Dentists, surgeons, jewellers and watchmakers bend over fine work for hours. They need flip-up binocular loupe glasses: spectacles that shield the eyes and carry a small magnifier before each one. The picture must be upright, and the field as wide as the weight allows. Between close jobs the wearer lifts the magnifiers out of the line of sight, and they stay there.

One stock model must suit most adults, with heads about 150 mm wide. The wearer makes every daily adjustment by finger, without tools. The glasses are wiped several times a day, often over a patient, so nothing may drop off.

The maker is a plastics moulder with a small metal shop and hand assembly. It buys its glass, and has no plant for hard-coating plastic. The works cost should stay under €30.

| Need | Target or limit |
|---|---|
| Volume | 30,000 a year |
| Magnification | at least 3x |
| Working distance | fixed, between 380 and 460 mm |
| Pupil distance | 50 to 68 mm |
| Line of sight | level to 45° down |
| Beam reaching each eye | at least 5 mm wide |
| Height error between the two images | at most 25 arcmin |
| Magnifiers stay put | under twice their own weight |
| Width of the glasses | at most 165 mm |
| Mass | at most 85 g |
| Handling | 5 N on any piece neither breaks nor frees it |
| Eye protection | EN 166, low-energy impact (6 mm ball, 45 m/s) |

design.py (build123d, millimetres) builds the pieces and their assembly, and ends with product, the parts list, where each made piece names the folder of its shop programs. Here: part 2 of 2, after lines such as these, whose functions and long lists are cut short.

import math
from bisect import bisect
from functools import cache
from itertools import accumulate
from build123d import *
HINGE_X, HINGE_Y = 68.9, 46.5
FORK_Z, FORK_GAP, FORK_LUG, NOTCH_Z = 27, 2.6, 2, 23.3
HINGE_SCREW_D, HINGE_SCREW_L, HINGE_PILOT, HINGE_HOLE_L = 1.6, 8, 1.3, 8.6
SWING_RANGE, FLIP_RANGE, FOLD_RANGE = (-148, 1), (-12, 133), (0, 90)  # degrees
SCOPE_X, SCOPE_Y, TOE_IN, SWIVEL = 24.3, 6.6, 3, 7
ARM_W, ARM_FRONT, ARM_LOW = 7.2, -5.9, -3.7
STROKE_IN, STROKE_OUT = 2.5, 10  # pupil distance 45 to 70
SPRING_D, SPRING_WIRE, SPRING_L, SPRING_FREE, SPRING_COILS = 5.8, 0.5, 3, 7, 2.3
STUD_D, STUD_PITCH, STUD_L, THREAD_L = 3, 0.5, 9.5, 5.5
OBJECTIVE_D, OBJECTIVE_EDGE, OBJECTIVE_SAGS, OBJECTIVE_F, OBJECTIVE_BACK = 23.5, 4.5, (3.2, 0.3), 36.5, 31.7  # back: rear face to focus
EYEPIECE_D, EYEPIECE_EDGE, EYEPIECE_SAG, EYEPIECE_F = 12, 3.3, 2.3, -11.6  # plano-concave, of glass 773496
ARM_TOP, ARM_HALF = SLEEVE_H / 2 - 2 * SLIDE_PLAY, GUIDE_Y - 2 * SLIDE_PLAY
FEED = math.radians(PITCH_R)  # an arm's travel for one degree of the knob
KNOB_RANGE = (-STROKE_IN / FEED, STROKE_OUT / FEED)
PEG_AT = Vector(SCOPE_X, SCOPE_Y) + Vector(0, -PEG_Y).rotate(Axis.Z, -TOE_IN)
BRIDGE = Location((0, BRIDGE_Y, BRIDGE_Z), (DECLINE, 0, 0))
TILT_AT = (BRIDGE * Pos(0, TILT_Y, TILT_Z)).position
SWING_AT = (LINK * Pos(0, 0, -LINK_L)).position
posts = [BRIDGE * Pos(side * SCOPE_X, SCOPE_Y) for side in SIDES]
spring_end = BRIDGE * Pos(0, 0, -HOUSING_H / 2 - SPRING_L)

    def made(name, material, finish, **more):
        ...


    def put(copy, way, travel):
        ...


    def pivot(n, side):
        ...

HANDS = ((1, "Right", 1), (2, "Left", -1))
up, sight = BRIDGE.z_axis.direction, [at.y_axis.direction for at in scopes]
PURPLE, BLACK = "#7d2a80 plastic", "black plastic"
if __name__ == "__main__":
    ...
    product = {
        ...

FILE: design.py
        "pieces": {
            **made("Front", "PC", PURPLE),
            **made("Right lens", "PC", "clear"), **made("Left lens", "PC", "clear"),
            **made("Nose pad", "TPU", "black rubber"),  # 85 Shore A
            **made("Right temple", "PA6", PURPLE), **made("Left temple", "PA6", PURPLE),
            **made("Right pad", "TPE", "black rubber"), **made("Left pad", "TPE", "black rubber"),
            **made("Bracket", "PA6-GF30", BLACK), **made("Link", "acetal (POM)", BLACK), **made("Housing", "PA6-GF30", BLACK),
            **made("Right arm", "acetal (POM)", BLACK), **made("Left arm", "acetal (POM)", BLACK), **made("Knob", "PA6-GF30", BLACK),
            **made("Spring", "spring steel", "bright steel"), **made("Leaf spring", "stainless spring steel 301", "stainless steel", flexible=True),
            **made("Thumbscrew", "aluminium 6061-T6", "aluminium", threads=[{"male": True, "d": STUD_D, "pitch": STUD_PITCH, "from": [0, 0, -STUD_L], "to": [0, 0, THREAD_L - STUD_L]}]),
            **made("Ring", "aluminium 6061-T6", "aluminium"),
            **made("Barrel", "ABS", BLACK), **made("Eyepiece cell", "ABS", BLACK),
            "Objective": {"bought": f"achromatic doublet {OBJECTIVE_D} mm, f {OBJECTIVE_F} mm, coated", "material": "glass", "finish": "clear glass", "grams": 10},
            "Eyepiece": {"bought": f"singlet lens {EYEPIECE_D} mm, plano-concave, f {EYEPIECE_F} mm", "material": "glass", "finish": "clear glass", "grams": 1},
            "Temple screw": {"bought": "self-tapping hinge screw M1.6 x 8, head 2.5, slotted, stainless", "material": "stainless steel 304", "finish": "stainless steel", "grams": 0.1,
                             "threads": [{"male": True, "d": HINGE_SCREW_D, "pitch": -0.35, "from": [0, 0, 0], "to": [0, 0, -HINGE_SCREW_L]}]},
            "Bracket screw": {"bought": "TAPPING 2.2x6.5", "finish": "blackened steel"}, "Knob screw": {"bought": "TAPPING 2.2x6.5"},
            "Pivot screw": {"bought": "ISO7045 M2x16", "finish": "stainless steel"}, "Pivot nut": {"bought": "ISO10511 M2", "finish": "stainless steel"},
            "Pivot washer": {"bought": "ISO7089 M2", "finish": "stainless steel"}, "Wave washer": {"bought": "DIN137 M2", "finish": "stainless steel"},
            "Washer": {"bought": "ISO7089 M2.5"}, "Insert": {"bought": "INSERT M3x3"}},
        "bodies": {
            "frame": ["Front-1"],
            **{f"{hand} temple": [f"{hand} temple-1", f"{hand} pad-1", f"Temple screw-{n}"] for n, hand, _ in HANDS},
            "link": [f"{name}-{n}" for name in ("Link", "Pivot washer", "Wave washer", "Pivot screw", "Pivot nut") for n in (1, 2)],
            "bridge": ["Housing-1"],
            "knob": ["Knob-1", "Washer-1", "Knob screw-1"],
            **{f"{hand} arm": [f"{hand} arm-1", f"Leaf spring-{n}"] for n, hand, _ in HANDS},
            **{f"{hand} telescope": [f"{name}-{n}" for name in ("Barrel", "Insert", "Objective", "Ring", "Eyepiece", "Eyepiece cell")] for n, hand, _ in HANDS},
            **{f"{hand} thumbscrew": [f"Thumbscrew-{n}"] for n, hand, _ in HANDS}},
        "joins": [["Nose pad-1", "Front-1", "snap"], *[join for n, hand, _ in HANDS for join in (
            [f"{hand} lens-1", "Front-1", "snap"], [f"{hand} pad-1", f"{hand} temple-1", "overmould"],
            [f"Insert-{n}", f"Barrel-{n}", "press"],
            [f"Eyepiece-{n}", f"Eyepiece cell-{n}", "glue"], *([f"{name}-{n}", f"Barrel-{n}", "glue"] for name in ("Objective", "Ring", "Eyepiece cell")))]],
        "joints": [
            {"name": "swing", "type": "hinge", "on": "frame", "moves": "link", "at": SWING_AT, "axis": [-1, 0, 0], "range": SWING_RANGE, "after": {"flip": 130}, "lifted": True, "holds_by": ["Link-1", "Bracket-1"]},
            {"name": "flip", "type": "hinge", "on": "link", "moves": "bridge", "at": TILT_AT, "axis": [-1, 0, 0], "range": FLIP_RANGE, "lifted": True, "holds_by": ["Link-1", "Housing-1"]},
            {"name": "knob", "type": "hinge", "on": "bridge", "moves": "knob", "at": BRIDGE.position, "axis": -up, "range": KNOB_RANGE, "holds_by": ["Knob-1", "Right arm-1"]},
            *[joint for n, hand, side in HANDS for joint in (
                {"name": f"{hand} slide", "type": "slide", "on": "bridge", "moves": f"{hand} arm", "at": BRIDGE.position, "axis": [side, 0, 0], "range": [-STROKE_IN, STROKE_OUT]},
                {"name": f"{hand} swivel", "type": "hinge", "on": f"{hand} arm", "moves": f"{hand} telescope", "at": (BRIDGE * Pos(side * PEG_AT.X, PEG_AT.Y)).position, "axis": -side * up,
                 "range": [-TOE_IN, SWIVEL - TOE_IN], "after": {f"{hand} clamp": 180}, "holds_by": [f"Barrel-{n}", f"{hand} arm-1"]},
                {"name": f"{hand} clamp", "type": "screw", "on": f"{hand} telescope", "moves": f"{hand} thumbscrew", "at": posts[n - 1].position, "axis": up,
                 "pitch": STUD_PITCH, "range": [0, 360 * (STUD_L - ARM_TOP + ARM_LOW) / STUD_PITCH], "comes_out": True},
                {"name": f"{hand} fold", "type": "hinge", "on": "frame", "moves": f"{hand} temple", "at": [side * HINGE_X, HINGE_Y, FORK_Z], "axis": [0, 0, side],
                 "range": FOLD_RANGE, "holds_by": [f"{hand} temple-1", "Front-1"]})]],
        "couples": [{"follows": f"{hand} slide", "drive": "knob", "ratio": FEED, "between": [f"{hand} arm-1", "Knob-1"]} for _, hand, _ in HANDS],
        "stops": [*({"joint": "swing", "at": end, "between": ["Link-1", "Bracket-1"]} for end in SWING_RANGE),
                  {"joint": "flip", "at": FLIP_RANGE[0], "between": ["Housing-1", "Link-1"]}, {"joint": "flip", "at": FLIP_RANGE[1], "between": ["Knob-1", "Bracket-1"]},
                  *({"joint": f"{hand} fold", "at": FOLD_RANGE[0], "between": [f"{hand} temple-1", "Front-1"]} for _, hand, _ in HANDS),
                  *({"joint": f"{hand} swivel", "at": end, "between": [f"Thumbscrew-{n}", f"{hand} arm-1"]} for n, hand, _ in HANDS for end in (-TOE_IN, SWIVEL - TOE_IN)),
                  *({"joint": "knob", "at": end, "between": ["Knob-1", "Housing-1"]} for end in KNOB_RANGE)],
        "springs": [{"copy": "Spring-1", "from": ["knob", spring_end.position], "to": ["bridge", spring_end.position + up * SPRING_L]}],

        "order": [
            *[group for n, hand, side in HANDS for group in (
                {"group": f"{hand} eyepiece", "steps": [{"put": [f"Eyepiece cell-{n}"]}, put(f"Eyepiece-{n}", sight[n - 1], 6)]},
                {"group": f"{hand} telescope", "steps": [
                    {"put": [f"Barrel-{n}"]}, put(f"Insert-{n}", up, 8), put(f"Objective-{n}", -sight[n - 1], 12), put(f"Ring-{n}", -sight[n - 1], 8)]},
                {"group": f"{hand} arm", "steps": [{"put": [f"{hand} arm-1"]}, put(f"Leaf spring-{n}", side * BRIDGE.y_axis.direction, 3)]},
                # "poured": the pad is injected round the temple in a second mould
                {"group": f"{hand} temple", "steps": [{"put": [f"{hand} temple-1"]}, {"put": [f"{hand} pad-1"], "in_place": "poured"}]})],
            {"group": "bridge", "steps": [
                {"put": ["Housing-1"]}, put("Link-1", (1, 0, 0), 10), put("Link-2", (-1, 0, 0), 10), *pivot(2, -1),
                put("@Left arm", (-1, 0, 0), 35), put("@Right arm", (1, 0, 0), 35), put("Knob-1", up, 15),
                put("Spring-1", -up, 6), put("Washer-1", -up, 4), put("Knob screw-1", -up, 10)]},
            {"put": ["Front-1"]},
            *[step for n, hand, _ in HANDS for step in (put(f"@{hand} temple", (0, 1, 0), 10), put(f"Temple screw-{n}", (0, 0, -1), 15))],
            put("Nose pad-1", (0, 0, -1), 12), put("Bracket-1", (0, -1, 0), 10), put("Bracket screw-1", (0, -1, 0), 20), put("Bracket screw-2", (0, -1, 0), 20),
            put("@bridge", (0, -1, 0), 12), *pivot(1, 1),
            *[step for n, hand, _ in HANDS for step in (put(f"@{hand} telescope", -up, 6), put(f"Thumbscrew-{n}", up, 12))],
            # the cells go in through the empty rims, and are levelled and glued as a pair at 60 mm pupil distance, looking 45 degrees down
            *[put(f"@{hand} eyepiece", sight[n - 1], 8) for n, hand, _ in HANDS],
            *[put(f"{hand} lens-1", (0, 0, -1), 30) for _, hand, _ in HANDS]],
        "show": [{"move": {"swing": -107, "flip": 97}, "seconds": 1.3}, {"move": {"knob": 150}, "seconds": 0.9}, {"move": {"swing": 0, "flip": 105}, "seconds": 1.3},
                 {"move": {"flip": 0, "knob": 0}, "seconds": 1}, {"move": {"Right fold": 88, "Left fold": 30}, "seconds": 0.9}, {"move": {"Right fold": 0, "Left fold": 0}, "seconds": 0.8}],
        "spec": {"size": [150, None, None], "grams": 75,
                 "work": [{"drive": "knob", "by": "finger", "out": f"{hand} slide", "travel": STROKE_IN + STROKE_OUT, "newtons": 1} for _, hand, _ in HANDS]},
    }
